**Hand-over after the customer visit: battery rail transfer cart, 5 t**

The customer moves press tools and castings between two halls. Fork trucks cross the track, so nothing may trail behind the cart or lie live in the floor. They want 60 carts a year.

- **Load:** 5 t on a base of at least 1 m x 1 m. Its centre stays within 250 mm of the deck's middle lengthwise and 100 mm across. Long loads measure up to 3.1 x 1.8 m and need a flat, bare deck.
- **Room:** at most 3.9 m long and 2.25 m wide over everything. Deck at most 550 mm above the rail. Only the wheels may come lower than 40 mm above the rail.
- **Empty mass:** at most 4 t, the limit of the crane that sets it on the track.
- **Track:** straight 18 kg/m light rail, heads 40 mm wide and 1200 mm apart inside, with falls up to 0.5 %.
- **Drive:** 25 m/min both ways, with creep for positioning. Site chargers and spares are for 36 V carts of 1.2 kW. It must run 5.4 h loaded between charges.
- **Control:** from a handset at the cart, or from across the hall.
- **Safety:** people walk across the track. The cart must stop for anything in its way, and be stoppable by hand from either side at both ends. It must hold without power. One welded contact may not keep it driving.
- **Surroundings:** indoors, with dust, chips and dripping water.
- **Service:** charging, battery exchange and electrical repair happen on the track, with the load aboard. A dead cart must be movable with a shop truck.

**Design reasoning**

**What the load asks of frame and drive**

I budget 3.6 t for the empty cart, so 8.6 t or 84 kN rolls. With the load at its permitted offset, one wheel carries 0.63 x 0.58 x 49 + 8.8 = 27 kN. At an assumed rolling resistance of 1.5 %, level running takes 1.27 kN, and a 0.5 % fall adds 0.42 kN. The drive must therefore pull 1.7 kN at 25 m/min.

**A bare deck without a thick plate**

A plain plate between two main beams 1040 apart needs about 35 mm to sag only 1 mm under 49 kN on a square metre. That is 1.9 t of deck. A 12 mm plate weighs 0.66 t, and the grid under it, five channels and their ribs, adds about 0.25 t. I take the grid.

The channels are rolled 160 x 65 x 8.5, 583 apart. Ribs of 100 x 20 stand 260 apart between them. The plate then sees 0.75 x 0.049 x (260/12)² = 17 MPa. If the whole load stood on the middle of one channel, it would see 49 kN x 1.04 m / 4 / 117 cm³ = 109 MPa, against a yield of 235. The deck comes in three plates, whose joints lie over channels.

Each main beam is a welded box 240 wide. With all the load on the middle of one, it has 49 x 1.9 / 4 = 23 kN m, or 21 MPa at 1120 cm³. Strength doesn't set its 20 mm webs. They butt against the wheel housings' cheeks, which need that thickness for M12 threads and facing.

**Where the axles go**

The battery must leave on a truck's forks, so it sits behind the driven axle and comes out through the rear plate. Between the axles it could only drop out downward, where there is no room. The pack with its clamps is 474 deep. A wheelbase of 2400 would leave 408 between gear case and rear plate; 1900 leaves 658. The price is 800 of overhang at each end. About 35.3 x 0.95 / 0.8 = 42 kN on the very end would tip the cart, so 5 t may not be set down there. A load on its 1 m base doesn't tip it even flush with the end: 49 x 0.3 = 15 kN m stand against 35.3 x 0.95 = 34. A load of 3.1 x 1.8 m would hide lines on the deck but for their last 200 and 100, so arrows on its four edges show where a load's centre may stand: between each pair, 250 either side of the middle lengthwise and 100 across.

**Wheels that come out whole**

The wheels are 300 on the tread, with 20 flanges and 5 of play to each rail. Contact pressure is 0.418 x √(27000 x 206000 / (30 x 150)) = 465 MPa on about 30 mm of flat head. Cast 42CrMo4, tempered to 320 to 380 HB, takes that easily; the hardness is there for wear.

Each wheel is pressed and keyed on its own short C45 axle between two spherical roller bearings, 60 x 110 x 28. The inner one carries 16 kN. With a rating above 100 kN it lasts (100/16)^3.33 = 450 million turns.

The cheeks are open downward, and four screws hold each bearing seat round the crown. A wheel thus drops out with axle, bearings and seats, and all pressing is done on the bench. The cheeks are faced and bored in line after welding and stress relief, since welding would pull finished bores out of line.

**One motor for two wheels**

At 26.5 rpm for 25 m/min, a 1500 rpm motor needs about 56:1. A worm reducer would be compact, but at about 70 % efficiency the motor draws 25 A on the level, and with 2 A for controls 80 % of 180 Ah lasts 5.3 h. That is too short. Three spur stages of 18:84, 18:72 and 18:54 give 56:1 at about 87 %.

- **Needed:** 1.7 kN x 0.15 m = 255 N m at the wheels.
- **Motor and reducer:** 7.64 x 56 x 0.87 = 372 N m rated, 744 N m for 10 s.
- **Brake:** 16 x 56 = 896 N m, the greatest torque in the train.
- **Last gear:** 896 / 0.081 = 11.1 kN on teeth 46 wide, about 260 MPa at the root, in case-hardened 16MnCr5.
- **Couplings:** 1100 N m each, so one side can take it all.
- **Grip:** with the load forward, the driven axle still has 36 kN on it. Peak pull of 5 kN needs a friction of 0.14. The brake's 6 kN needs 0.17; if wet rails give less, the stop grows.

The reducer's output shaft leaves both sides, and crowned gear couplings take up misalignment to the axles. The case hangs between two plates, with shims at each of its eight bolts. It sits 40 off the middle, which leaves 76 to take brake and motor off in place.

**Stopping, holding and being pushed**

The spring-applied brake gives 6 kN at the rail. It stops the loaded cart from 25 m/min in about 0.13 m after it falls in. Four stop buttons sit near the corners. They work through a two-channel safety relay, whose three contacts cut contactor, controller and brake separately. A welded contactor prevents a new start.

A radar sensor at each end watches 3 m ahead. It sits 475 off the middle, beside the control box and the battery's opening. Its 140° view reaches the far corner only from 1475 / tan 70° = 540 ahead.

A T-handle under the right side of the deck pulls the brake off, and only while it is held.

**Electrics that open under a loaded deck**

A hatch in the deck would lie under the load. The control box instead draws out 380 from the front on telescopic slides, more than its own depth of 350. It is welded tight, with a gasketed lid, sealed fittings and a drain. Cables leave its back in loops long enough for that travel; those to the rear then run in steel pipe through the channels.

Six 6 V, 180 Ah blocks make up the pack, with a fuse on the plus pole. Charger and cart share one socket, so the cart is dead while it charges.

**How 60 a year are made**

Frame parts are laser-cut plate and sawn sections, which need no tooling. Wheels, bearing seats and gear case are sand castings, with draft and machining stock. Gears are hobbed and hardened. Motor, brake, couplings, bearings, slides and all electrical devices but the relay board are bought. Whether five a month can be built isn't shown; the hours must be worked out.

**Assembly and service**

The frame is welded upside down on its deck, stress relieved, machined and painted. Wheel units go in from below, then the brake's rod and the finished drive, then sensors, battery, control box and cables. The arrows for the load are glued on last. The pack rests on two ledges. With the rear cover off, unplugged and unbolted, it is lifted 5 and drawn out.

**Check against the brief**

- **5 t load:** met; 109 MPa, against 235, in a channel that carries all of it.
- **Deck and room:** met as drawn; deck 3500 x 2000, 3515 x 2038 over handle, screws and stop buttons, against 3900 x 2250. With bumpers the length is open; if the stop needs more, the buyer must be asked.
- **Deck height and clearance:** met; 500 and 50 above the rail, against 550 and 40.
- **Mass:** budgeted at 3.6 t against 4; parts and bumpers must be added up, and the cart weighed. Slings from the shackle holes pass the deck's edge and need corner protectors; four must still be added to the parts list.
- **Track:** met; the treads suit the 1200 gauge, and rated pull is 2.5 kN against 1.7. The wheels have no springs, so how evenly they share the load on a worn track is to be tested; the frame's twist must be worked out first.
- **Speed and creep:** 25 m/min is met, with 25.2. Creep is to be tested: speed is set steplessly, but the motor has no encoder to hold it. If it wanders, it needs one.
- **36 V, 1.2 kW:** met; six 6 V blocks and a 1.2 kW motor, with nothing trailing or live in the floor.
- **5.4 h:** to be tested. The estimate is 144 Ah / 22 A = 6.5 h on the level; at a constant 40 A even the full 180 Ah lasts only 4.5 h. A measured mean above 144 / 5.4 = 26.7 A calls for bigger blocks.
- **Handset and remote:** met on the cart, with a socket and a radio receiver; a key picks one station. The handset and the transmitter themselves aren't drawn. Range is to be tested; if short, the antenna must come out from under the deck.
- **Stopping for obstacles:** missed close up. Nearer than 540, the far corner isn't watched. The view is 30° high, so nearer than 326 / tan 15° = 1220 it misses things that lie on the rail. Touch bumpers across both ends, 50 to 150 above the rail and so below the sensor's view and the box's controls, must trip the safety relay. With 0.1 s assumed until the brake falls in, the cart stops in 0.13 + 0.1 x 0.42 = 0.17 m. Of the 200 free at each end, that leaves 30 for the pressed bumper: too little for foam, so it must be a sprung bar, and the stop has to be measured first.
- **Stops by hand, holding:** met; a button on each side at both ends, and 6 kN of brake against the fall's 0.42.
- **Welded contact:** not shown yet. Contactor and safety relay pass. A single direction contact that welds could keep the cart driving until someone presses a stop. Each direction therefore has two contacts in series, worked separately, in handset, transmitter and receiver alike: if one welds, the other still opens. Bridging each in turn has to confirm it. If a sensor's single output welds, only the missing bumper would stop the cart at an obstacle by itself.
- **Dust and water:** to be tested; motor, brake, sensors, beacons, stop buttons and battery connector still need a protection class.
- **Service on the track:** met for charging, battery and control box. The motor's brushes are reached only from below, which is to be tested; if that fails, the motor must be moved. Rail chocks must hold the cart before anyone reaches under it or removes the brake. Two must be added to the list too. They must clamp on the rail's head, hold 1 kN each against the 0.42 kN of the fall, and be at most 45 high, to pass under the wheel housings. A wheel change needs the cart raised about 270.
- **Dead cart:** to be tested. One person holds the handle while a truck pushes with about 1.3 kN on the level. That person walks beside the deck, 360 outside the rail, and the wheels run between their cheeks. Whether a handle only 364 above the rail can be held at a walk has to be tried; if not, it needs an extension.

**Next**

The bumpers aren't yet in the model that follows. Both steps hold up its release.

1. Measure the stop with 5 t aboard, on wet rails too, then size bumpers that lift off for box, battery and pushing.
2. Bridge each direction contact of handset, transmitter and receiver in turn.

design.py (build123d, millimetres) builds the pieces and their assembly, and ends with product, the parts list, where each made piece names the folder of its shop programs. Its other words: bodies: what moves as one, the first standing still; joins: how the copies of a body hold; joints: a tree, each at 0 in the pose drawn; after: joints that move first; stops: copies that meet at the end of a range; loops: pins that close a linkage; couples: gears, screws, belts and cables; rolls: how it runs on the floor; springs: their two ends; cables: drawn only; order: each copy with the way it comes from, and how far; show: about six seconds of the product at work; comes_out: pulls right out; along: threaded on before the wire is fixed; carries: the load of its use; yearly: how many are made in a year; spec: the ratings, loads, sizes and flows of such a product; drives: what moves each axis; tools: tool points with their payload; tolerances: datums, sizes and fits that matter, by piece. Part 1 of 4:

FILE: design.py
"""Battery rail transfer cart for 5 t. X runs across the track, Y along it; the control box faces -Y."""
import math

from build123d import *


# ---------------------------------------------------------------- track and deck
GAUGE, SIDE_PLAY = 1200, 5  # between the heads of 18 kg/m light rail
WHEELBASE = 1900
TREAD_D, TREAD_W, FLANGE_H, FLANGE_T = 300, 80, 20, 20  # tread and flange
RAIL = FLANGE_H  # off its track the cart stands on its flanges
AXLE_Y, AXLE_Z = WHEELBASE / 2, RAIL + TREAD_D / 2
DECK_L, DECK_W, DECK_T = 3500, 2000, 12
DECK_PLATES = 3  # butt welded over cross beams and ground flush
TOP = RAIL + 500
UNDER = TOP - DECK_T
SIDES = (1, -1)

# ---------------------------------------------------------------- end plates and side bands
END_T, END_Z = 20, TOP - 255
END_Y = DECK_L / 2 - END_T
BAND_H, BAND_FLANGE, BAND_T = 110, 70, 8  # unequal angle L110x70x8, GB/T 706
BAND_Z, BAND_IN, END_CORNER = UNDER - BAND_H, DECK_W / 2 - BAND_FLANGE, 40
OPENING_W, OPENING_Z = 720, TOP - 110
WINDOW_X, WINDOW_Z, WINDOW_W, WINDOW_H, WINDOW_R = -475, TOP - 160, 66, 80, 10
BATTERY_OPENING_W = 830  # the battery leaves through the rear plate
COVER_W, COVER_T, COVER_LOW, COVER_HIGH, COVER_EDGE, COVER_R = 910, 5, RAIL + 60, OPENING_Z + 40, 18, 15  # the steel cover over that opening
COVER_SCREWS = [(s * x, z) for s in SIDES for x, z in ((COVER_W / 2 - COVER_EDGE, END_Z + 24), (COVER_W / 2 - COVER_EDGE, COVER_HIGH - COVER_EDGE), (145, COVER_HIGH - COVER_EDGE))]
HAND_HOLE, HAND_HOLE_AT = (170, 110), (-115, 275)  # before the battery's plug, for charging
VENT_X, VENT_W, VENT_H = (130, 350), 120, 15
STOP_Y, STOP_Z, STOP_HOLE, STOP_SCREWS = 1545, BAND_Z + BAND_H / 2, 50, 70
CUP_W, CUP_T, CUP_DISH, CUP_DISH_Z, CUP_BORE, CUP_FLOOR = 100, 5, 72, 2, 44, 4  # the dish is shallow, as the band's hole is drilled
CUP_DEPTH = 11  # latched 4.5 in, the mushroom's whole rim still stands above the dish for the fingers to turn
PANEL_HOLE, PANEL_KEY_W, PANEL_KEY_R = 22.3, 3.2, 13  # IEC 60947-5-1
LOAD_X, LOAD_Y, ARROW, ARROW_T, ARROW_Z = 100, 250, 36, 1, COVER_HIGH + 4  # a load's centre stays between the arrows on the deck's edges

# ---------------------------------------------------------------- main beams and wheel housings
BEAM_OUT, BEAM_W, PLATE_T = 760, 240, 20
BEAM_IN, BEAM_X, BEAM_GAP = BEAM_OUT - BEAM_W, BEAM_OUT - BEAM_W / 2, BEAM_W - 2 * PLATE_T
TOP_FLANGE_T, BOTTOM_FLANGE_Z = 30, END_Z + 15
WEB_TOP = UNDER - TOP_FLANGE_T
HOUSING_L, HOUSING_Z = 450, RAIL + 50
HOUSING_NEAR, HOUSING_FAR = AXLE_Y - HOUSING_L / 2, AXLE_Y + HOUSING_L / 2
FLARE_Z, FLARE = RAIL + 175, 40
SLOT_FLARE = 5  # under its bore a cheek is open, and widens so much a side: a wheel drops out with its axle, bearings and seats
FACING = 2  # each cheek is faced so deep and bored once the frame is welded
CHEEK_T = PLATE_T - FACING
JIG_HOLE_D, JIG_HOLES = 6, [(s * 150, 260) for s in SIDES]  # from the axle; they pin a cheek in the welding jig
DRAIN_D, RIB_HOLE, BEAM_RIB_PITCH = 20, 80, 480
CABLE_HOLE_Y, CABLE_HOLE_Z, CABLE_HOLE_D = 1470, 420, 25

# ---------------------------------------------------------------- cross beams and grid
BAY = DECK_L / (2 * DECK_PLATES)
CROSS_Y = [k * BAY for k in range(-2, 3)]
CROSS_H, CROSS_W, CROSS_T = 160, 65, 8.5  # rolled channel 16b, GB/T 706
CROSS_FLANGE = 13  # its tapered flanges are so thick at the root; they are drawn as thick as the web
CROSS_Z = UNDER - CROSS_H
RIB_T, RIB_H, RIB_PITCH, COPE = 20, 100, 260, 2
SNIPE = 15  # ribs clear the rolled sections' root radii of 10; those radii are left out
RIB_X = (-RIB_PITCH, 0, RIB_PITCH)
RIB_CLIPS, RIB_TAP = (376, 402, 428), 11  # from the front plate; clips under the front ribs carry the front cables' loops
LIFT_X, LIFT_Z, LIFT_D = 850, 410, 40  # shackle holes
CONDUIT_D, CONDUIT_T, CONDUIT_HOLE, CONDUIT_Z, CONDUIT_END = 48.3, 4, 50, 430, 15
BATTERY_DUCT_X, REAR_DUCT_X, MOTOR_DUCT_X = -460, -200, 340
DUCTS = {"Rear conduit-1": (BATTERY_DUCT_X, 4), "Rear conduit-2": (REAR_DUCT_X, 4), "Motor conduit-1": (MOTOR_DUCT_X, 3)}  # and the last cross beam that each passes
DUCT_START = CROSS_Y[0] - CROSS_W / 2 - CONDUIT_END
SENSOR_Z, SENSOR_HEAD, SENSOR_THREAD, SENSOR_BACK = WINDOW_Z - 14, 47, 30, 12
BRACKET_T, BRACKET_W = 8, 90
BEACON_Z, BEACON_W, BEACON_H, BEACON_HEAD = WINDOW_Z + 25, 56, 26, 31  # above the sensor; its lens ends 1 behind the plate's face

# ---------------------------------------------------------------- standard parts
CLEAR = {3: 3.4, 4: 4.5, 5: 5.5, 6: 6.6, 8: 9, 10: 11, 12: 14}  # clearance holes
PITCH = {3: 0.5, 4: 0.7, 5: 0.8, 6: 1, 8: 1.25, 10: 1.5, 12: 1.75}
KEYS = {15: (5, 5, 3, 2.3), 19: (6, 6, 3.5, 2.8), 28: (8, 7, 4, 3.3), 40: (12, 8, 5, 3.3), 45: (14, 9, 5.5, 3.8), 60: (18, 11, 7, 4.4),
        75: (20, 12, 7.5, 4.9)}  # DIN 6885 by shaft: width, height, depth in the shaft, depth in the hub
WHEEL_BEARING, OUTPUT_BEARING, THIRD_BEARING = (60, 110, 28), (55, 100, 21), (35, 72, 17)  # 22212, 6211, 6207
SECOND_BEARING, INPUT_BEARING = (25, 52, 15), (20, 47, 14)  # 6205, 6204; above the oil, so sealed and greased
RING_CORNER = {WHEEL_BEARING: 1.5, OUTPUT_BEARING: 1.5, THIRD_BEARING: 1.1, SECOND_BEARING: 1, INPUT_BEARING: 1}  # ISO 15
WHEEL_SEAL, SHAFT_SEAL, INPUT_SEAL = (70, 90, 10), (55, 72, 8), (20, 35, 7)  # DIN 3760
SEAL_BACK = 2  # from the floor of a bearing's seat to its seal
K6, M6, P6, S6, T6 = 0.01, 0.03, 0.04, 0.07, 0.09  # shafts over their bores
H6, PILOT_PLAY = 0.01, 0.06  # under theirs
LEAD, CENTRE_DEPTH = 1, 6  # lead-in chamfers; 60 degree centre holes
TUBE_CORNER = 1.5  # a hollow section's outer radius, in walls
CLINCH = {6: (8.7, 11, 4)}  # shank, body, height
STANDOFF = {3: 4.2, 5: 7.1, 6: 8.7}
POWER, CONTROL, MULTICORE = 9, 5, 7  # cables: 16 mm2 single cores; 2 to 4 cores of 0.75 mm2; up to 11 cores of 0.5 mm2

# ---------------------------------------------------------------- wheel units (z outward from the housing's middle)
WHEEL_Z0 = GAUGE / 2 - SIDE_PLAY - FLANGE_T - BEAM_X
WHEEL_Z1 = WHEEL_Z0 + FLANGE_T + TREAD_W
WHEEL_BORE, HUB_D, RIM_BORE, WHEEL_WEB, WHEEL_DRAFT, WHEEL_FILLET = 75, 130, 230, 30, 8, 10
FLANGE_TAPER, FLANGE_R, TREAD_CHAMFER = 4, 5, 3
SEAT_D, SEAT_T, SPIGOT_D, SPIGOT_L, SPIGOT_PLAY = 200, 18, 145, 34, 0.3
SEAT_PCD, SEAT_SINK, SEAT_SINK_D = 172, 8, 20
SEAT_ANGLES = (0, 60, 120, 180)  # the screws stand round the cheek's crown, which carries the wheel's load
CAP_D, CAP_T, CAP_PCD, CAP_SINK, CAP_SINK_D, CAP_HOLLOW = 150, 18, 128, 8.5, 15, 4
CAP_TAP, NIPPLE_R, CAP_HOLLOW_LEAN = 19, 41, 0.5
AXLE_FLOAT, SEAT_RELIEF = 0.8, 1  # the two caps locate an axle; the faced cheeks hold their width within 0.2
SEAT_FLOOR = -CHEEK_T - SEAT_RELIEF
CAP_SPIGOT = SEAT_T + CHEEK_T - WHEEL_BEARING[2] - AXLE_FLOAT / 2
SHOULDER = 0.44  # the radius of a bearing's outer shoulder, as a part of its diameter
JOURNAL_Z = BEAM_GAP / 2
JOURNAL_END = JOURNAL_Z + WHEEL_BEARING[2] + 2
COLLAR_D, COLLAR_L = 88, 13
COUPLING_X, COUPLING_L, COUPLING_BORE, COUPLING_SEAT = 265, 115, 45, 85
COUPLING_D, COUPLING_T, COUPLING_PCD, COUPLING_BOLTS = 150, 14, 128, 6
DRIVE_SEAT_Z = COUPLING_X + COUPLING_L - BEAM_X
AXLE_STEPS = [(WHEEL_SEAL[0], -JOURNAL_Z), (COLLAR_D, WHEEL_Z0 - COLLAR_L), (WHEEL_BORE + T6, WHEEL_Z0), (WHEEL_SEAL[0], WHEEL_Z1),
              (WHEEL_BEARING[0] + M6, JOURNAL_Z), (0, JOURNAL_END)]  # diameter, and where it begins
IDLE_AXLE = [(WHEEL_BEARING[0] + M6, -JOURNAL_END), *AXLE_STEPS]
DRIVE_AXLE = [(COUPLING_BORE + P6, DRIVE_SEAT_Z - COUPLING_SEAT), (SHAFT_SEAL[0], DRIVE_SEAT_Z), *IDLE_AXLE]
WHEEL_KEY = (WHEEL_BORE, 80, (WHEEL_Z0 + WHEEL_Z1) / 2)  # shaft, length, middle
AXLE_KEY = (COUPLING_BORE, 70, DRIVE_SEAT_Z - COUPLING_SEAT / 2)

# ---------------------------------------------------------------- reducer, 56:1 (z from the case's joint toward the motor)
REDUCER_X = -40  # off the middle, so that motor and brake have 76 of room to come off in place
PINION_TEETH, BACKLASH, PRESSURE_ANGLE = 18, 0.1, 20
STAGES = [(3, 54), (2, 72), (1.5, 84)]  # module and teeth of the output, third and second shaft's gear
ROW_ANGLE = 160  # the row of shafts rises 20 degrees toward the front
ROW = [sum(m * (z + PINION_TEETH) / 2 for m, z in STAGES[:k]) for k in range(4)]
RATIO = math.prod(z / PINION_TEETH for m, z in STAGES)
ROOM, ROOM_BIG, ROOM_SMALL, CASE_WALL, CASE_FACE = 66, 90, 66, 9, 100
CASE_DRAFT, CASE_FILLET, CASE_RIM, CASE_RIM_T, CASE_BOLT_LINE = 2, 4, 23, 16, 12
BOSS_R, MOTOR_BOSS_R, POST_R, PLUG_BOSS_R = (64, 52, 45, 42), 56, 17, 15
HANGER_T, HANGER_EDGE, HANGER_TAP = 12, 24, 26
# The hangers stand 8 wider than the case. Each bolt has a pack of shims, made up from 1 to 7 once the couplings meet; a pack is one solid
SHIM_T, SHIM_W, SHIM_TAB = 4, 30, 30
HANGER_AT = {s: s * (CASE_FACE + SHIM_T) for s in SIDES}  # their inner faces
SEAL_SUNK, SEAL_STOP = 1, 4  # the case's seals go in from outside, so far under the face, against a shoulder so wide
SHAFT_FLOAT = 0.3
POCKET_Z = ROOM + SHAFT_FLOAT / 2  # a pocket's floor lies one bearing's width further out
DOWEL_D, DOWEL_L = 8, 24
DOWEL_SLOT_TOL = 0.03  # each flank, either way
DOWEL_SLOT_W, DOWEL_SLOT_L = DOWEL_D + 2 * DOWEL_SLOT_TOL, 10  # in the cover, never narrower than the ISO 2338 pin's H7 hole
OUTPUT_GEAR = dict(bore=60, hub=90, hub_z=(-60, -14), rim_z=(-60, -14))
THIRD_GEAR = dict(bore=40, hub=60, hub_z=(-12, 30), rim_z=(-4, 24))
SECOND_GEAR = dict(bore=28, hub=46, hub_z=(26, 60), rim_z=(36, 56))
PINION_Z = [(-62, THIRD_GEAR["hub_z"][0]), (-6, SECOND_GEAR["hub_z"][0]), (34, 58)]
PINION_D = [m * (PINION_TEETH + 2) for m, z in STAGES]
OUTPUT_SHOULDER, SECOND_SHOULDER, INPUT_SHOULDER, SHOULDER_EDGE = 65, 32, 27, 0.5  # their flats reach 64, 31 and 26: the abutments of 6211, 6205 and 6204
HOB_RUN, SECOND_NECK, INPUT_NECK = 18, 30, 23  # a neck under the teeth's roots lets the hob run out
OUTPUT_SEAT = {s: s * (COUPLING_X - COUPLING_L) - REDUCER_X for s in SIDES}  # the shoulders for the couplings
# The output gear's fit carries the reversing torque and the brake's by itself; its short key only backs it up
OUTPUT_SHAFT = [(COUPLING_BORE + P6, OUTPUT_SEAT[-1] - COUPLING_SEAT), (OUTPUT_BEARING[0] + K6, OUTPUT_SEAT[-1]),
                (OUTPUT_GEAR["bore"] + S6, OUTPUT_GEAR["hub_z"][0] + 1), (70, OUTPUT_GEAR["hub_z"][1]), (OUTPUT_SHOULDER, THIRD_GEAR["rim_z"][0] - 3),
                (OUTPUT_BEARING[0] + K6, ROOM), (COUPLING_BORE + P6, OUTPUT_SEAT[1]), (0, OUTPUT_SEAT[1] + COUPLING_SEAT)]
THIRD_SHAFT = [(THIRD_BEARING[0] + K6, -ROOM - THIRD_BEARING[2]), (44, -ROOM), (PINION_D[0], PINION_Z[0][0]),
               (THIRD_GEAR["bore"] + P6, PINION_Z[0][1]), (THIRD_BEARING[0] + K6, THIRD_GEAR["hub_z"][1] - 1), (0, ROOM + THIRD_BEARING[2])]
SECOND_SHAFT = [(SECOND_BEARING[0] + K6, -ROOM - SECOND_BEARING[2]), (SECOND_SHOULDER, -ROOM), (SECOND_NECK, PINION_Z[1][0] - HOB_RUN), (PINION_D[1], PINION_Z[1][0]),
                (SECOND_GEAR["bore"] + P6, PINION_Z[1][1]), (SECOND_BEARING[0] + K6, SECOND_GEAR["hub_z"][1] - 1), (0, ROOM + SECOND_BEARING[2])]
JAW_BORE, JAW_D, JAW_HUB, JAW_GAP, JAW_Z, SET_SCREW_L = 19, 40, 25, 16, CASE_FACE + 7, 10
INPUT_SHAFT = [(INPUT_BEARING[0] + K6, -ROOM - INPUT_BEARING[2]), (INPUT_SHOULDER, -ROOM), (INPUT_NECK, PINION_Z[2][0] - HOB_RUN), (PINION_D[2], PINION_Z[2][0]),
               (INPUT_SHOULDER, PINION_Z[2][1]), (INPUT_BEARING[0] + K6, ROOM), (JAW_BORE - H6, JAW_Z), (0, JAW_Z + JAW_HUB)]
TEETH_Z = [*PINION_Z[:2], (PINION_Z[2][0], ROOM)]  # the input pinion's gaps run on through the shoulder beside it
# Chamfers that differ from the rule, by the two diameters of their step: (across, along). Those that a seal's lip passes lean 20 degrees, DIN 3760
STEP_EDGES = {(COUPLING_BORE, SHAFT_SEAL[0]): (1.9, 5), (JAW_BORE, INPUT_SEAL[0]): (0.51, 1.4), (SECOND_NECK, SECOND_SHOULDER): (1, 2), (INPUT_NECK, INPUT_SHOULDER): (2, 4),
              (WHEEL_BEARING[0], WHEEL_SEAL[0]): (LEAD, 2.7),
              **{(bearing[0], d): (SHOULDER_EDGE, SHOULDER_EDGE) for bearing, d in ((OUTPUT_BEARING, OUTPUT_SHOULDER), (SECOND_BEARING, SECOND_SHOULDER), (INPUT_BEARING, INPUT_SHOULDER))}}
OUTPUT_KEY, THIRD_KEY, SECOND_KEY = [(g["bore"], length, sum(g["hub_z"]) / 2) for g, length in ((OUTPUT_GEAR, 36), (THIRD_GEAR, 32), (SECOND_GEAR, 25))]
COUPLING_KEYS = [(COUPLING_BORE, AXLE_KEY[1], OUTPUT_SEAT[s] + s * COUPLING_SEAT / 2) for s in SIDES]
INPUT_KEY = (JAW_BORE, 18, JAW_Z + JAW_HUB / 2)
OUTPUT_SPACER = (OUTPUT_BEARING[0] + 0.2, 68, ROOM + OUTPUT_GEAR["hub_z"][0])  # bore, outside, length
THIRD_SPACER = (THIRD_BEARING[0] + 0.2, 46, ROOM - THIRD_GEAR["hub_z"][1])
SECOND_SPACER = (SECOND_BEARING[0] + 0.2, 33, ROOM - SECOND_GEAR["hub_z"][1])
LANTERN_D, LANTERN_BORE, LANTERN_BASE, LANTERN_FLANGE, LANTERN_HOLE = 112, 96, 12, 14, 46
LANTERN_PILOT, LANTERN_PILOT_L, LANTERN_PCD, LANTERN_TAP = 60, 3, 78, 16
MOTOR_FLANGE, MOTOR_PCD, MOTOR_PILOT, MOTOR_PILOT_L, MOTOR_SHAFT_L = 200, 165, 130, 3.5, 40  # IEC 80, B5
MOTOR_D, MOTOR_L, MOTOR_FLANGE_T, MOTOR_BOX_H, MOTOR_BOX_Z, MOTOR_GLANDS = 140, 240, 12, 110, 152, 26
MOTOR_Z = JAW_Z + JAW_HUB + JAW_GAP + MOTOR_SHAFT_L
LANTERN_L = MOTOR_Z - CASE_FACE
MOTOR_KEY = (JAW_BORE, INPUT_KEY[1], JAW_HUB / 2 - MOTOR_SHAFT_L)
BRAKE_D, BRAKE_L, BRAKE_PCD, BRAKE_BORE = 130, 50, 112, 15
LEVER_ANGLE, LEVER_Z, LEVER_L, LEVER_SWING = 90, 40, 120, 10  # the hand release points up, and has no latch
LEVER_D, LEVER_PIVOT_R, FORK_W, FORK_T, FORK_REACH = 8, 60, 20, 4, 12
BRAKE_LEAD_ANGLE, BRAKE_LEAD_Z, THERMAL_GLAND_X = 125, 26, 20
BRAKE_KEY = (BRAKE_BORE, 20, MOTOR_L + 13)
MOTOR_WATTS, MOTOR_RPM, EFFICIENCY = 1200, 1500, 0.87

# ---------------------------------------------------------------- brake release
# A rod runs from the brake's lever through the right main beam to a handle behind the side band, 240 outside the rail. The brake is off only while it is pulled.
LEVER_X = REDUCER_X + MOTOR_Z + MOTOR_L + LEVER_Z
ROD_Y, ROD_Z = AXLE_Y + ROW[3] * math.cos(math.radians(ROW_ANGLE)), AXLE_Z + ROW[3] * math.sin(math.radians(ROW_ANGLE)) + LEVER_L
ROD_D, ROD_L, ROD_PLAY, ROD_THREADS = 8, 420, 1, (24, 16)  # threads at the clevis and at the handle
ROD_TRAVEL = LEVER_L * math.tan(math.radians(LEVER_SWING))
CLEVIS_W, CLEVIS_THROAT, CLEVIS_L, CLEVIS_NOSE, CLEVIS_NECK = 16, 16, 32, 10, 14  # DIN 71752 G8x16, from its pin
ROD_NUT_H, BUSH_FLANGE = 6.8, 2
GRIP_L, GRIP_D, GRIP_HUB, GRIP_TAP = 80, 18, 26, 14
ROD_X = LEVER_X + CLEVIS_THROAT + 2
SPRING_X = LEVER_X + CLEVIS_L + ROD_NUT_H
SPRING_D, SPRING_WIRE, SPRING_COILS, SPRING_FREE, SPRING_L = 12, 1, 12, 75, BEAM_IN - BUSH_FLANGE - SPRING_X  # 15 N at rest, 28 N pulled

# ---------------------------------------------------------------- battery
# The tray lies on two ledges behind the driven axle. Unplugged and unbolted, it is lifted 5 on a truck's forks and drawn out to the rear.
BLOCK_L, BLOCK_W, BLOCK_H, POLE_X, POLE_H, POLE_TAP = 260, 180, 250, 80, 18, 15  # BCI GC2, with M8 inserts
BATTERY_Y, BATTERY_Z = 1450, RAIL + 65
LEDGE, LEDGE_T, LEDGE_L, LEDGE_Z = 110, 10, 460, END_Z - 40  # equal angle; the face on which the tray lies
TRAY_T, TRAY_R, TRAY_LIP_X, TRAY_BOLT_X, TRAY_BOLT_PITCH, TRAY_END_FLANGE = 5, 6, 480, 455, 280, 50
TRAY_WASHER = (13, 30, 6)  # DIN 7349; it spans the ledge's wide hole
PAD_T, PAD_SQUEEZE, PAD_W, PAD_Z = 10, 3, 36, 100  # closed-cell foam
PACKING = PAD_T - PAD_SQUEEZE
TRAY_L, TRAY_W = 3 * BLOCK_L + 2 * PACKING, 2 * (BLOCK_W + PACKING)
CLAMP_W, CLAMP_H, CLAMP_T, CLAMP_Z = 40, 20, 4, BLOCK_H + PACKING
CLAMP_L, CLAMP_X, CLAMP_BOLT_Y = TRAY_W + 2 * TRAY_END_FLANGE, BLOCK_L / 2, TRAY_W / 2 + 35
POLE_FUSE_L, POLE_FUSE_LUG = 70, 3  # the fuse is screwed on the plus pole, so that no lead is unfused
HOOD_T, HOOD_R, HOOD_Y, HOOD_SPACER, HOOD_PLAY = 4, 4, TRAY_W / 2 + 42, 40, 3  # an insulating lid over poles and links; its open ends let the gas out
HOOD_Z, HOOD_SCREWS_AT = CLAMP_Z + HOOD_SPACER, (220, TRAY_W / 2 + 24)
PLUS_LEAD_X, MINUS_LEAD_X, LEAD_NOTCH = BLOCK_L + POLE_X, 374, 66  # both leads leave it by one notch, each in a clip that holds it off the flange's edge
CLIP_REACH, CLIP_WALL, CLIP_W, CLIP_T = 14, 2.5, 12, 1.6
SOCKET_AT = (0, 195)  # on the tray's rear wall, seen from behind
SOCKET_L, SOCKET_W, SOCKET_H, SOCKET_SCREWS, PLUG_NOSE, PLUG_L = 90, 56, 34, 72, 30, 60

# ---------------------------------------------------------------- control box (from the middle of its face's lower edge)
BOX_W, BOX_H, BOX_Z, SHEET_T, SHEET_R = 640, 272, RAIL + 103, 2, 2
BOX_D = 350
FITTING_PITCH, FITTING_Z = 170, 135
# The box is welded tight, with a rim. The lid laps over it and is screwed down on standoffs, which leave its foam gasket squeezed by a third
LID_T, LID_R, LID_SKIRT, LID_PLAY, LID_EAVES = 3, 3, 22, 5, 2
RIM_W, RIM_STANDOFF, GASKET_T, LID_WASHER_T = 18, 6, 6, 1
WALL_H = BOX_H - LID_T - RIM_STANDOFF
HANDLE_W, HANDLE_Z, HANDLE_OUT, HANDLE_D = 96, BOX_H - 18, 22, 8
BACKING_L, BACKING_W, BACKING_T = 360, 16, 5  # a bar behind the face spreads the handle's pull
DRAIN_AT = (0, BOX_D - 50)
POST, POST_T, POST_Z = 40, 6, RAIL + 150
POST_X = (OPENING_W + POST) / 2
RUNNER_H, RUNNER_T = 40, 15
# Each of a slide's screws has a pack of shims, made up from 2 to 8 to set both slides parallel; the rest of its 10 goes under the screw's head. A pack is one solid
SLIDE_SHIM_T, SLIDE_SHIM_W = 5, 30
RUNNER_GRIP = RUNNER_T + 2 * SLIDE_SHIM_T
RUNNER_Z = END_Z - RUNNER_H / 2 - 1
SLIDE_L, SLIDE_T, SLIDE_TRAVEL, SLIDE_STOP = 500, (OPENING_W - BOX_W) / 2 - RUNNER_T - SLIDE_SHIM_T, 380, 10  # drawn out, the lid stands 8 clear of the front plate
RUNNER_SCREWS, SLIDE_SCREWS, SLIDE_BACK, SLIDE_TAP = (80, 165, 250), (45, 175, 305), 6, 9  # from the slide's front end
KEEPER_T, KEEPER_IN, KEEPER_SCREW_X = 10, 296, 306
PLATE_SIZE, PLATE_SCREWS, MOUNT_T, MOUNT_Z = (596, 306), (570, 280), 5, 16
MOUNT_TOP = MOUNT_Z + MOUNT_T
GLAND_HIGH, GLAND_LOW = 222, 177
BIG_GLANDS = {"battery plus": (-290, GLAND_HIGH), "battery minus": (-255, GLAND_HIGH), "motor 1": (255, GLAND_HIGH), "motor 2": (290, GLAND_HIGH)}
ANTENNA_AT, ANTENNA_D = (140, 110), 6
# Devices on the mounting plate: middle, and the pitch of their screws
CONTROLLER_AT, CONTROLLER_SCREWS = (165, 120), (184, 130)
CONTACTOR_AT, CONTACTOR_SCREWS = (-60, 95), 72
FUSE_AT, FUSE_SCREWS = (-200, 95), 112
CONVERTER_AT, CONVERTER_SCREWS = (135, 265), 100
RECEIVER_AT, RECEIVER_SCREWS = (230, 265), 100
DIN_AT, DIN_L, DIN_SCREWS = (-180, 215), 120, 104
TERMINALS_AT, SAFETY_AT = (DIN_AT[0] - 16, DIN_AT[1]), (DIN_AT[0] + 22, DIN_AT[1])
DIN_W, DIN_H, DIN_CROWN, DIN_T = 35, 7.5, 27, 1  # EN 60715, 35 x 7.5
SWITCH_Y, SWITCH_Z, SWITCH_KNOB, SWITCH_SCREWS, SWITCH_BODY = 215, 55, 34, 64, (84, 54, 54)  # in the left wall
SWITCH_GASKET_T, SWITCH_GAP = 2, 1.6  # squeezed by a fifth
BOARD_AT, BOARD_SIZE, BOARD_T, BOARD_STANDOFF, HEADER_H = (-10, 260), (190, 120), 1.6, 12, 8
BOARD_HOLES = [(k * 90, s * 55) for k in (-1, 0, 1) for s in SIDES]
OUTSIDE_PLUGS = {"rear left stop": -76, "front left stop": -57, "rear sensor": -38, "front sensor": -19, "rear beacon": -3, "front beacon": 13,
                 "rear right stop": 32, "front right stop": 51, "brake": 66, "motor heat": 77}
INSIDE_PLUGS = {"key": -72, "contactor": -48, "start": -31, "handset": -2, "controller": 38, "supply": 72}
BOARD_PLUGS = {**{name: (x, 44) for name, x in OUTSIDE_PLUGS.items()}, **{name: (x, -44) for name, x in INSIDE_PLUGS.items()},
               "safety relay": (-60, -26), "receiver": (20, -26)}
SMALL_GLANDS = {**{name: (BOARD_AT[0] + x, GLAND_LOW if "front" in name else GLAND_HIGH) for name, x in OUTSIDE_PLUGS.items()},
                "brake": (215, GLAND_HIGH), "motor heat": (190, GLAND_LOW)}


# ================================================================ geometry helpers
def polar(r, angle, at=(0, 0)):
    return at[0] + r * math.cos(math.radians(angle)), at[1] + r * math.sin(math.radians(angle))


def ring_of(pcd, count=4, start=45):
    return [polar(pcd / 2, start + 360 * k / count) for k in range(count)]


def corners(size, at=(0, 0)):
    return [(at[0] + a * size[0] / 2, at[1] + b * size[1] / 2) for a in SIDES for b in SIDES]


def both_sides(half):
    """An outline that is symmetric about x = 0, from its right half."""
    return [*half, *((-x, *rest) for x, *rest in reversed(half))]


def outline(points):
    """A closed outline through (x, y) or (x, y, corner radius)."""
    with BuildSketch() as sketch:
        with BuildLine():
            Polyline(*(p[:2] for p in points), close=True)
        make_face()
        for x, y, r in (p for p in points if len(p) > 2):
            fillet(sketch.vertices().sort_by_distance((x, y, 0))[0], r)
    face = sketch.sketch.face()
    return face if face.normal_at().Z > 0 else -face


def turn(points, mode=Mode.ADD):
    """Revolves a half section of (radius, z) about Z."""
    revolve(Plane.XZ * outline(points), Axis.Z, mode=mode)


def disc(d, z0, z1, at=((0, 0),), mode=Mode.ADD):
    with Locations(*((x, y, (z0 + z1) / 2) for x, y in at)):
        Cylinder(d / 2, abs(z1 - z0), mode=mode)


def holes(d, z0, z1, at=((0, 0),)):
    disc(d, z0, z1, at, Mode.SUBTRACT)


def block(length, width, z0, z1, at=((0, 0),), r=0, mode=Mode.ADD):
    faces = [Pos(x, y, z0) * outline([(*p, r) if r else p for p in both_sides([(length / 2, -width / 2), (length / 2, width / 2)])]) for x, y in at]
    extrude(faces, z1 - z0, dir=(0, 0, 1), mode=mode)


def drill_depth(d, depth):
    """How deep a hole is drilled for a thread of that depth."""
    return depth + 3 * PITCH[d]


def tapped(d, depth, z, at):
    """Blind tapped holes down from the face at z."""
    core, floor = (d - PITCH[d]) / 2, z - drill_depth(d, depth)
    section = outline([(0, z), (d / 2, z), (d / 2, z - depth), (core, z - depth), (core, floor), (0, floor - core * math.tan(math.radians(20)))])
    for x, y in at:
        revolve(Pos(x, y) * (Plane.XZ * section), Axis((x, y, 0), (0, 0, 1)), mode=Mode.SUBTRACT)


def folded(path, t, r):
    """The section of a bent sheet whose middle follows a path with square corners."""
    ways = [(Vector(*b) - Vector(*a)).normalized() for a, b in zip(path, path[1:])]
    edges = {1: [], -1: []}
    for k, point in enumerate(path):
        near = ways[max(k - 1, 0):k + 1]
        left = sum((Vector(-w.Y, w.X) for w in near), Vector()) * (t / 2)
        for side, edge in edges.items():
            p = Vector(*point) + left * side
            edge.append((p.X, p.Y) if len(near) == 1 else (p.X, p.Y, r if near[0].cross(near[1]).Z * side > 0 else r + t))
    return outline(edges[1] + edges[-1][::-1])


def channel(width, height, wall):
    """A channel's section, its back on y = 0."""
    return outline(both_sides([(width / 2, 0), (width / 2, height), (width / 2 - wall, height), (width / 2 - wall, wall)]))


def angle_section(width, height, wall):
    """An angle's section, its corner at the origin."""
    return outline([(0, 0), (width, 0), (width, wall), (wall, wall), (wall, height), (0, height)])


def hollow_section(width, height, wall, z0, z1):
    block(width, height, z0, z1, r=TUBE_CORNER * wall)
    block(width - 2 * wall, height - 2 * wall, z0, z1, r=(TUBE_CORNER - 1) * wall, mode=Mode.SUBTRACT)


def shaft_edge(steps):
    """The outside of a stepped shaft as (radius, z), with a chamfer on each outer corner."""
    points = []
    for before, (d, z) in zip([0] + [d for d, z in steps], steps):
        c = abs(d - before) / 2 if abs(d - before) < 2 else min(LEAD, abs(d - before) / 5)
        c, long = STEP_EDGES.get((round(min(d, before)), round(max(d, before))), (c, c))
        points += [(before / 2, z), (d / 2 - c, z), (d / 2, z + long)] if d > before else [(before / 2, z - long), (before / 2 - c, z), (d / 2, z)]
    return [p for p, last in zip(points, [(-1, 0), *points]) if math.dist(p, last) > 0.001]


def turn_shaft(steps):
    """A stepped shaft with a centre hole in each end."""
    low, high, mouth = steps[0][1], steps[-1][1], CENTRE_DEPTH * math.tan(math.radians(30))
    turn([(0, low + CENTRE_DEPTH), (mouth, low), *shaft_edge(steps)[1:-1], (mouth, high), (0, high - CENTRE_DEPTH)])


def key_face(key):
    shaft, length, middle = key
    width, height, depth, _ = KEYS[shaft]
    with BuildSketch(Plane.YZ.offset(shaft / 2 - depth)) as sketch:
        with Locations((0, middle)):
            SlotOverall(length, width, rotation=90)
    return sketch.sketch


def keyseats(*keys):
    for key in keys:
        extrude(key_face(key), KEYS[key[0]][1], mode=Mode.SUBTRACT)


def keyway(bore, z0, z1):
    width, _, _, depth = KEYS[bore]
    block(bore / 2 + depth, width, z0, z1, [((bore / 2 + depth) / 2, 0)], mode=Mode.SUBTRACT)


def tooth_gaps(module, teeth):
    """The gaps between involute teeth; a tooth stands on +X."""
    pitch, alpha = module * teeth / 2, math.radians(PRESSURE_ANGLE)
    base, root, past = pitch * math.cos(alpha), pitch - 1.25 * module, pitch + 1.3 * module

    def flank(r):
        a = math.acos(min(base / r, 1))
        return math.degrees((math.pi * module - BACKLASH * 2) / (4 * pitch) + math.tan(alpha) - alpha - math.tan(a) + a)

    radii = [max(base, root) + (past - max(base, root)) * f for f in (0, 0.1, 0.3, 0.6, 1)]
    near, far = [polar(r, flank(r)) for r in radii], [polar(r, 360 / teeth - flank(r)) for r in radii]
    feet = polar(root, flank(radii[0])), polar(root, 360 / teeth - flank(radii[0]))
    with BuildSketch() as gap:
        with BuildLine():
            Spline(*near)
            Line(near[-1], far[-1])
            Spline(*far)
            Polyline(*([near[0], *feet, far[0]] if base > root else feet))
        make_face()
    return [Rot(Z=360 * k / teeth) * gap.sketch.face() for k in range(teeth)]


def cut_teeth(module, teeth, z0, z1):
    extrude([Pos(Z=z0) * gap for gap in tooth_gaps(module, teeth)], z1 - z0, dir=(0, 0, 1), mode=Mode.SUBTRACT)


# ================================================================ frame
def make_deck_plate():
    with BuildPart() as p:
        block(DECK_W, DECK_L / DECK_PLATES, 0, DECK_T)
    return p.part


END_EDGE = [(BEAM_OUT, END_Z), (DECK_W / 2 - END_CORNER, BAND_Z), (DECK_W / 2, BAND_Z), (DECK_W / 2, UNDER)]


def make_front_plate(opening=OPENING_W):
    with BuildPart() as p:
        extrude(outline(both_sides([(opening / 2, OPENING_Z, 5), (opening / 2, END_Z), *END_EDGE])), END_T)
        block(WINDOW_W, WINDOW_H, 0, END_T, [(WINDOW_X, WINDOW_Z)], WINDOW_R, Mode.SUBTRACT)
    return p.part


def make_rear_plate(drilled=True):
    with BuildPart() as p:
        add(make_front_plate(BATTERY_OPENING_W))
        block(VENT_W, 2 * VENT_H, 0, END_T, [(s * x, UNDER) for x in VENT_X for s in SIDES], WINDOW_R, Mode.SUBTRACT)
        if drilled:
            holes(8, 0, END_T, COVER_SCREWS)
    return p.part


def make_rear_cover():
    with BuildPart() as p:
        block(COVER_W, COVER_HIGH - COVER_LOW, 0, COVER_T, [(0, (COVER_HIGH + COVER_LOW) / 2)], COVER_R)
        block(*HAND_HOLE, 0, COVER_T, [HAND_HOLE_AT], COVER_R, Mode.SUBTRACT)
        block(WINDOW_W + 2 * COVER_R, WINDOW_H + COVER_R, 0, COVER_T, [(WINDOW_X, WINDOW_Z)], WINDOW_R, Mode.SUBTRACT)  # keeps out of the sensor's field
        holes(CLEAR[8], 0, COVER_T, COVER_SCREWS)
    return p.part


CUP_SCREWS = corners((STOP_SCREWS, STOP_SCREWS))
BAND_STOPS = [(end * STOP_Y, STOP_Z - BAND_Z) for end in SIDES]
BAND_SCREWS = [screw for at in BAND_STOPS for screw in corners((STOP_SCREWS, STOP_SCREWS), at)]


def make_side_band():
    with BuildPart() as p:
        extrude(Plane.YZ * angle_section(BAND_H, BAND_FLANGE, BAND_T), END_Y, both=True)
        holes(STOP_HOLE, 0, BAND_T, BAND_STOPS)
        holes(4, 0, BAND_T, BAND_SCREWS)
    return p.part


def make_top_flange():
    with BuildPart() as p:
        block(BEAM_W, 2 * END_Y, 0, TOP_FLANGE_T)
    return p.part


def open_bore(d, flare=0):
    """A half circle over the axle, open down to the housing's lower edge."""
    low = HOUSING_Z - AXLE_Z
    with BuildSketch() as sketch:
        with BuildLine():
            ThreePointArc((d / 2, 0), (0, d / 2), (-d / 2, 0))
            Polyline((-d / 2, 0), (-d / 2 - flare, low), (d / 2 + flare, low), (d / 2, 0))
        make_face()
    return sketch.sketch


def cheek_blank(bore):
    """A housing's side about its axle; the bearing seat comes up into it from below."""
    with BuildSketch() as sketch:
        with Locations((0, HOUSING_Z - AXLE_Z)):
            Rectangle(HOUSING_L, WEB_TOP - HOUSING_Z, align=(Align.CENTER, Align.MIN))
        add(open_bore(bore, SLOT_FLARE), mode=Mode.SUBTRACT)
    return sketch.sketch


FACED_D = SEAT_D + 4
SEAT_SCREWS = [polar(SEAT_PCD / 2, angle) for angle in SEAT_ANGLES]


def make_cheek():
    with BuildPart() as p:
        extrude(cheek_blank(SPIGOT_D), PLATE_T)
        extrude(Pos(Z=CHEEK_T) * open_bore(FACED_D), FACING, dir=(0, 0, 1), mode=Mode.SUBTRACT)
        seat_face = p.faces().filter_by(Plane.XY).sort_by(Axis.Z)[1]
        chamfer(seat_face.edges().filter_by(lambda edge: edge.distance_to((0, 0, CHEEK_T)) < SEAT_PCD / 2), LEAD)
        holes(12, 0, PLATE_T, SEAT_SCREWS)
        holes(JIG_HOLE_D, 0, PLATE_T, JIG_HOLES)
    return p.part


def make_housing_end():
    with BuildPart() as p:
        block(BEAM_GAP, WEB_TOP - HOUSING_Z, 0, PLATE_T, [(0, (WEB_TOP + HOUSING_Z) / 2)])
    return p.part


def make_middle_web():
    with BuildPart() as p:
        extrude(outline(both_sides([(HOUSING_NEAR - END_Z + FLARE_Z, END_Z, 60), (HOUSING_NEAR, FLARE_Z), (HOUSING_NEAR, WEB_TOP)])), PLATE_T)
        holes(CABLE_HOLE_D, 0, PLATE_T, [(ROD_Y, ROD_Z)])  # for the brake's release rod, and a vent in the left beam
    return p.part


def make_end_web():
    with BuildPart() as p:
        extrude(outline([(HOUSING_FAR, FLARE_Z), (HOUSING_FAR + FLARE, FLARE_Z + FLARE, 40), (END_Y, END_Z), (END_Y, WEB_TOP), (HOUSING_FAR, WEB_TOP)]), PLATE_T)
        holes(CABLE_HOLE_D, 0, PLATE_T, [(CABLE_HOLE_Y, CABLE_HOLE_Z)])
    return p.part


def make_middle_flange():
    with BuildPart() as p:
        block(BEAM_GAP, 2 * HOUSING_NEAR, 0, PLATE_T)
        holes(DRAIN_D, 0, PLATE_T, [(0, s * BEAM_RIB_PITCH / 2) for s in SIDES])
    return p.part


def make_end_flange():
    with BuildPart() as p:
        block(BEAM_GAP, END_Y - HOUSING_FAR, 0, PLATE_T)
        holes(DRAIN_D, 0, PLATE_T)
    return p.part


def make_beam_rib():
    low = BOTTOM_FLANGE_Z + PLATE_T
    with BuildPart() as p:
        block(BEAM_GAP, WEB_TOP - low, 0, PLATE_T, [(0, (WEB_TOP + low) / 2)])
        holes(RIB_HOLE, 0, PLATE_T, [(0, (WEB_TOP + low) / 2)])
    return p.part


DUCT_HOLES = [(x, CROSS_Z + CROSS_H / 2 - CONDUIT_Z - (CONDUIT_HOLE - CONDUIT_D) / 2) for x, last in DUCTS.values()]  # a pipe lies on its holes' bottoms


def make_cross_beam():
    with BuildPart() as p:
        extrude(Plane.YZ * channel(CROSS_H, CROSS_W, CROSS_T), BEAM_IN, both=True)
        holes(CONDUIT_HOLE, 0, CROSS_T, DUCT_HOLES)
    return p.part


def make_outrigger():
    back, low = DECK_W / 2 - BAND_T, BAND_Z + BAND_T + COPE
    with BuildPart() as p:
        extrude(outline([(BEAM_OUT, BOTTOM_FLANGE_Z), (BAND_IN - COPE, low), (back - SNIPE, low), (back, low + SNIPE), (back, UNDER), (BEAM_OUT, UNDER)]), RIB_T)
        holes(LIFT_D, 0, RIB_T, [(LIFT_X, LIFT_Z)])
    return p.part


def coped_top(length):
    """The top edge of a rib that starts inside a cross beam and passes under its flange."""
    toe, high = CROSS_W - CROSS_T + COPE, UNDER - CROSS_FLANGE - COPE
    return [(length, UNDER), (toe, UNDER), (toe, high), (SNIPE, high), (0, high - SNIPE)]


BAY_L = BAY - CROSS_T
FRONT_BAY_L = END_Y + CROSS_Y[0] - CROSS_W / 2
INSIDE_Y = [y - CROSS_W / 2 + CROSS_T for y in CROSS_Y]  # the inner faces of the cross beams' webs
REAR_BAY_L = END_Y - INSIDE_Y[-1]


def make_grid_rib(length=BAY_L):
    with BuildPart() as p:
        extrude(outline([(0, UNDER - RIB_H), (length, UNDER - RIB_H), *coped_top(length)]), RIB_T)
    return p.part


def make_rear_rib():
    return make_grid_rib(REAR_BAY_L)


def make_front_rib(drilled=True):
    with BuildPart() as p:
        extrude(outline([(0, OPENING_Z), (FRONT_BAY_L, OPENING_Z), (FRONT_BAY_L, UNDER), (0, UNDER)]), RIB_T)
        if drilled:
            with Locations(*((x, OPENING_Z, RIB_T / 2) for x in RIB_CLIPS)):
                Cylinder(2.5, 2 * RIB_TAP, rotation=(90, 0, 0), mode=Mode.SUBTRACT)
                Cylinder((5 - PITCH[5]) / 2, 2 * drill_depth(5, RIB_TAP), rotation=(90, 0, 0), mode=Mode.SUBTRACT)
    return p.part


def conduit(last_beam):
    """A pipe from the control box's bay through the cross beams, up to the one given."""
    with BuildPart() as p:
        length = INSIDE_Y[last_beam] + CONDUIT_END - DUCT_START
        disc(CONDUIT_D, 0, length)
        holes(CONDUIT_D - 2 * CONDUIT_T, 0, length)
    return p.part


def make_motor_conduit():
    return conduit(DUCTS["Motor conduit-1"][1])


def make_rear_conduit():
    return conduit(DUCTS["Rear conduit-1"][1])


def make_sensor_bracket():
    low = SENSOR_Z - 40
    with BuildPart() as p:
        block(BRACKET_W, UNDER - low, 0, BRACKET_T, [(0, (UNDER + low) / 2)])
        holes(SENSOR_THREAD + 0.6, 0, BRACKET_T, [(0, SENSOR_Z)])
        holes(PANEL_HOLE + 0.3, 0, BRACKET_T, [(0, BEACON_Z)])
    return p.part


LEDGE_HOLES = [(BEAM_IN - TRAY_BOLT_X, s * TRAY_BOLT_PITCH / 2) for s in SIDES]


def make_battery_ledge():
    with BuildPart() as p:
        extrude(Plane.XZ * angle_section(LEDGE, LEDGE, LEDGE_T), LEDGE_L / 2, both=True)
        holes(CLEAR[12] + 2, 0, LEDGE_T, LEDGE_HOLES)
    return p.part


def make_rear_post(low=RUNNER_Z - RUNNER_H / 2):
    with BuildPart() as p:
        hollow_section(POST, POST, POST_T, low, UNDER)
    return p.part


def make_front_post():
    with BuildPart() as p:
        add(make_rear_post(POST_Z))
        with Locations((0, (POST_T - POST) / 2, RUNNER_Z)):
            Cylinder(3, POST_T, rotation=(90, 0, 0), mode=Mode.SUBTRACT)
    return p.part


def make_runner():
    with BuildPart() as p:
        block(BOX_D, RUNNER_H, 0, RUNNER_T, [(BOX_D / 2, 0)])
        holes(CLEAR[5] + 0.5, 0, RUNNER_T, [(SHEET_T + x, 0) for x in RUNNER_SCREWS])
    return p.part


def make_slide_shim():
    with BuildPart() as p:
        block(SLIDE_SHIM_W, RUNNER_H, 0, SLIDE_SHIM_T, r=3)
        holes(CLEAR[5] + 0.5, 0, SLIDE_SHIM_T)
    return p.part


KEEPER_HOLES = [(KEEPER_SCREW_X, 0), (POST_X, 0)]

def make_keeper():
    out = POST_X + POST / 2
    with BuildPart() as p:
        block(out - KEEPER_IN, RUNNER_H, 0, KEEPER_T, [((out + KEEPER_IN) / 2, 0)], 4)
        holes(CLEAR[6], 0, KEEPER_T, KEEPER_HOLES)
    return p.part


def make_stop_cup():
    r, back = STOP_HOLE / 2 - 0.3, -CUP_DEPTH - CUP_FLOOR
    with BuildPart() as p:
        block(CUP_W, CUP_W, 0, CUP_T, r=4)
        turn([(0, 0), (r, 0), (r, back + LEAD), (r - LEAD, back), (0, back)])
        turn([(0, CUP_T), (CUP_DISH / 2, CUP_T), (CUP_DISH / 2 - 2, CUP_DISH_Z), (CUP_BORE / 2, CUP_DISH_Z), (CUP_BORE / 2, -CUP_DEPTH), (0, -CUP_DEPTH)], Mode.SUBTRACT)
        holes(PANEL_HOLE + 0.2, back, 0)
        block(PANEL_KEY_W + 0.2, 2 * PANEL_KEY_R - PANEL_HOLE / 2, back, 0, [(0, PANEL_HOLE / 4)], mode=Mode.SUBTRACT)  # keeps the button from turning
        with Locations(*((x, y, CUP_T) for x, y in CUP_SCREWS)):
            CounterSinkHole(CLEAR[4] / 2, 4.5, counter_sink_angle=90)
    return p.part


# ================================================================ wheel units
def wheel_recess(face, way):
    """The cast hollow between hub and rim, in the face at that z."""
    depth = (WHEEL_Z1 - WHEEL_Z0 - WHEEL_WEB) / 2
    lean, floor = depth * math.tan(math.radians(WHEEL_DRAFT)), face + way * depth
    return [(HUB_D / 2, face), (HUB_D / 2 + lean, floor, WHEEL_FILLET), (RIM_BORE / 2 - lean, floor, WHEEL_FILLET), (RIM_BORE / 2, face)]


WHEEL_RIM = [(TREAD_D / 2 + FLANGE_H - TREAD_CHAMFER, WHEEL_Z0), (TREAD_D / 2 + FLANGE_H, WHEEL_Z0 + TREAD_CHAMFER),
             (TREAD_D / 2 + FLANGE_H, WHEEL_Z0 + FLANGE_T - FLANGE_TAPER, FLANGE_R), (TREAD_D / 2, WHEEL_Z0 + FLANGE_T, FLANGE_R),
             (TREAD_D / 2, WHEEL_Z1 - TREAD_CHAMFER), (TREAD_D / 2 - TREAD_CHAMFER, WHEEL_Z1)]


def bore_edge(d, z0, z1, c=LEAD):
    """A bore with a chamfer at each mouth, from z1 down to z0."""
    return [(d / 2 + c, z1), (d / 2, z1 - c), (d / 2, z0 + c), (d / 2 + c, z0)]


def make_wheel():
    with BuildPart() as p:
        turn([*wheel_recess(WHEEL_Z0, 1), *WHEEL_RIM, *wheel_recess(WHEEL_Z1, -1)[::-1], *bore_edge(WHEEL_BORE, WHEEL_Z0, WHEEL_Z1)])
        keyway(WHEEL_BORE, WHEEL_Z0, WHEEL_Z1)
    return p.part


def make_idle_axle():
    with BuildPart() as p:
        turn_shaft(IDLE_AXLE)
        keyseats(WHEEL_KEY)
    return p.part


def make_drive_axle():
    with BuildPart() as p:
        turn_shaft(DRIVE_AXLE)
        keyseats(WHEEL_KEY, AXLE_KEY)
    return p.part


def pocket_edge(bearing, seal, mouth, floor, end):
    """A bearing's seat from its mouth down to its floor, then a relief, a seal's seat and the shaft's way out."""
    r, relief = bearing[1] / 2, round(SHOULDER * bearing[1])
    way, under = seal[0] / 2 + 2, floor - SEAL_BACK - seal[2]
    return [(r + LEAD, mouth), (r, mouth - LEAD), (r, floor), (relief, floor), (relief, floor - 1), (seal[1] / 2 + LEAD, floor - 1),
            (seal[1] / 2, floor - SEAL_BACK), (seal[1] / 2, under), (way, under), (way, end)]


SEAT_INSIDE = pocket_edge(WHEEL_BEARING, WHEEL_SEAL, SEAT_T, SEAT_FLOOR, -SPIGOT_L)
SPIGOT_R = (SPIGOT_D - SPIGOT_PLAY) / 2
SEAT_OUTSIDE = [(SPIGOT_R - LEAD, -SPIGOT_L), (SPIGOT_R, LEAD - SPIGOT_L), (SPIGOT_R, 0), (SEAT_D / 2 - LEAD, 0), (SEAT_D / 2, LEAD),
                (SEAT_D / 2, SEAT_T - LEAD), (SEAT_D / 2 - LEAD, SEAT_T)]
CAP_SCREWS, NIPPLE_AT = ring_of(CAP_PCD), polar(NIPPLE_R, 90)


def make_bearing_seat():
    with BuildPart() as p:
        turn(SEAT_INSIDE + SEAT_OUTSIDE)
        holes(CLEAR[12], 0, SEAT_T, SEAT_SCREWS)
        holes(SEAT_SINK_D, SEAT_T - SEAT_SINK, SEAT_T, SEAT_SCREWS)
        tapped(8, CAP_TAP, SEAT_T, CAP_SCREWS)
    return p.part


CAP_PILOT_R, CAP_HOLLOW_R = (WHEEL_BEARING[1] - PILOT_PLAY) / 2, round(SHOULDER * WHEEL_BEARING[1])
CAP_OUTSIDE = [(CAP_PILOT_R - LEAD, -CAP_SPIGOT), (CAP_PILOT_R, LEAD - CAP_SPIGOT), (CAP_PILOT_R, 0), (CAP_D / 2 - LEAD, 0), (CAP_D / 2, LEAD),
               (CAP_D / 2, CAP_T - 2), (CAP_D / 2 - 2, CAP_T)]
CAP_SEAL_Z = CAP_HOLLOW + LEAD
CAP_HOLLOW_EDGE = [(CAP_HOLLOW_R - CAP_HOLLOW_LEAN, CAP_HOLLOW, 3), (CAP_HOLLOW_R, -CAP_SPIGOT)]
BLIND_CAP_INSIDE = [(0, CAP_T), (0, CAP_HOLLOW), *CAP_HOLLOW_EDGE]
OPEN_CAP_INSIDE = [(SHAFT_SEAL[0] / 2 + 2, CAP_T), (SHAFT_SEAL[0] / 2 + 2, CAP_SEAL_Z + SHAFT_SEAL[2]), (SHAFT_SEAL[1] / 2, CAP_SEAL_Z + SHAFT_SEAL[2]),
                   (SHAFT_SEAL[1] / 2, CAP_SEAL_Z), (SHAFT_SEAL[1] / 2 + LEAD, CAP_HOLLOW), *CAP_HOLLOW_EDGE]


def make_blind_cap(inside=BLIND_CAP_INSIDE):
    with BuildPart() as p:
        turn(inside + CAP_OUTSIDE)
        holes(CLEAR[8], 0, CAP_T, CAP_SCREWS)
        holes(CAP_SINK_D, CAP_T - CAP_SINK, CAP_T, CAP_SCREWS)
        holes(6, CAP_HOLLOW, CAP_T, [NIPPLE_AT])
    return p.part


def make_open_cap():
    return make_blind_cap(OPEN_CAP_INSIDE)


# ================================================================ reducer
SHAFTS = [polar(u, ROW_ANGLE) for u in ROW]  # output, third, second, input
BEARINGS = [OUTPUT_BEARING, THIRD_BEARING, SECOND_BEARING, INPUT_BEARING]
CASE_TAPER = math.degrees(math.asin((ROOM_BIG - ROOM_SMALL) / ROW[3]))
UPPER, LOWER = ROW_ANGLE - 90 + CASE_TAPER, ROW_ANGLE + 90 - CASE_TAPER  # the ways that the case's straight walls face


def on_wall(facing, part, out=CASE_WALL + CASE_BOLT_LINE):
    """A point beside a straight wall, that part of the way from the output end."""
    a, b = polar(ROOM_BIG + out, facing, SHAFTS[0]), polar(ROOM_SMALL + out, facing, SHAFTS[3])
    return a[0] + (b[0] - a[0]) * part, a[1] + (b[1] - a[1]) * part


CASE_SCREWS = [*(polar(ROOM_BIG + CASE_WALL + CASE_BOLT_LINE, a) for a in (-48, 0, 50)), on_wall(UPPER, 0.36), on_wall(UPPER, 1),
               polar(ROOM_SMALL + CASE_WALL + CASE_BOLT_LINE, ROW_ANGLE, SHAFTS[3]), *(on_wall(LOWER, part) for part in (1, 0.58, 0.16))]
CASE_DOWELS = [polar(ROOM_BIG + CASE_WALL + CASE_BOLT_LINE, 25), on_wall(LOWER, 0.8)]
# The first dowel centres the cover. The second only clocks it, in a slot that points at the first.
DOWEL_SLOT_ANGLE = math.degrees(math.atan2(CASE_DOWELS[0][1] - CASE_DOWELS[1][1], CASE_DOWELS[0][0] - CASE_DOWELS[1][0]))
DOWEL_SLOT_FLANKS = [[*polar(s * DOWEL_SLOT_W / 2, DOWEL_SLOT_ANGLE + 90, CASE_DOWELS[1]), -CASE_RIM_T / 2] for s in SIDES]
HANGER_BOLTS = [on_wall(UPPER, part) for part in (0, 0.2, 0.52, 0.72)]
# Drain, filler and level. Filled until it runs out of the level hole, the oil stands 19 above the output shaft's axis and 15 over the second gear's lowest teeth.
OIL_PLUGS = [polar(72, 270), polar(60, UPPER, SHAFTS[1]), polar(72, 20)]
LANTERN_SCREWS = [(SHAFTS[3][0] + x, SHAFTS[3][1] + y) for x, y in ring_of(LANTERN_PCD)]


def case_outline(out):
    """The gear room's outline, so much larger all round."""
    big, small = ROOM_BIG + out, ROOM_SMALL + out
    with BuildSketch() as sketch:
        with BuildLine():
            ThreePointArc(polar(big, LOWER), polar(big, ROW_ANGLE + 180), polar(big, UPPER))
            Line(polar(big, UPPER), polar(small, UPPER, SHAFTS[3]))
            ThreePointArc(polar(small, UPPER, SHAFTS[3]), polar(small, ROW_ANGLE, SHAFTS[3]), polar(small, LOWER, SHAFTS[3]))
            Line(polar(small, LOWER, SHAFTS[3]), polar(big, LOWER))
        make_face()
    return sketch.sketch


def boss_outline(bosses):
    with BuildSketch() as sketch:
        for at, r in bosses:
            with Locations(at):
                Circle(r)
        fillet([v for v in sketch.vertices() if sum(abs(math.dist((v.X, v.Y), at) - r) < 0.01 for at, r in bosses) > 1], 2 * CASE_FILLET)
    return sketch.sketch


GEAR_CASE_BOSSES = list(zip(SHAFTS, (*BOSS_R[:3], MOTOR_BOSS_R)))
GEAR_COVER_BOSSES = [*zip(SHAFTS, BOSS_R), *((at, PLUG_BOSS_R) for at in OIL_PLUGS)]


def case_outside(bosses, stock=0):
    """The outside of half of the gear case as cast, with that much stock on its joint and on its bosses."""
    lean, floor, low = math.tan(math.radians(CASE_DRAFT)), ROOM + CASE_WALL, HOUSING_Z - AXLE_Z

    def inside_corners(z):
        return p.edges().filter_by_position(Axis.Z, z - 0.01, z + 0.01).filter_by(lambda e: p.part.distance_to(e @ 0.5 + Vector(0, 0, 1)) < 0.1)

    with BuildPart() as p:
        extrude(case_outline(CASE_WALL), floor, taper=CASE_DRAFT)
        fillet(p.edges().group_by(Axis.Z)[-1], 2 * CASE_FILLET)
        extrude(Pos(Z=-stock) * case_outline(CASE_WALL + CASE_RIM + stock * lean), CASE_RIM_T + stock, taper=CASE_DRAFT)
        fillet(inside_corners(CASE_RIM_T), CASE_FILLET)
        extrude(Pos(Z=ROOM) * boss_outline(bosses), CASE_FACE + stock - ROOM, taper=CASE_DRAFT)
        fillet(inside_corners(floor), CASE_FILLET)
        ground = outline([(low - stock * lean, -stock), (low + ROOM * lean, ROOM), (2 * low, ROOM), (2 * low, -stock)])
        extrude(Plane.YZ * ground, ROOM_BIG, both=True, mode=Mode.SUBTRACT)  # keeps the housings' ground clearance
        with BuildSketch(Plane.XY.offset(-stock)):
            with Locations(*(polar(-CASE_BOLT_LINE / 2, UPPER, at) for at in HANGER_BOLTS)):
                SlotCenterToCenter(CASE_BOLT_LINE, 2 * (POST_R + stock * lean), rotation=UPPER)
        extrude(amount=CASE_FACE + 2 * stock, taper=CASE_DRAFT)
    return p.part


def case_room(stock=0):
    """The gear room in one half, carried on through the stock on the joint."""
    with BuildPart() as p:
        extrude(Pos(Z=-stock) * case_outline(stock * math.tan(math.radians(CASE_DRAFT))), ROOM + stock, taper=CASE_DRAFT)
        fillet(p.edges().group_by(Axis.Z)[-1], CASE_FILLET)
    return p.part
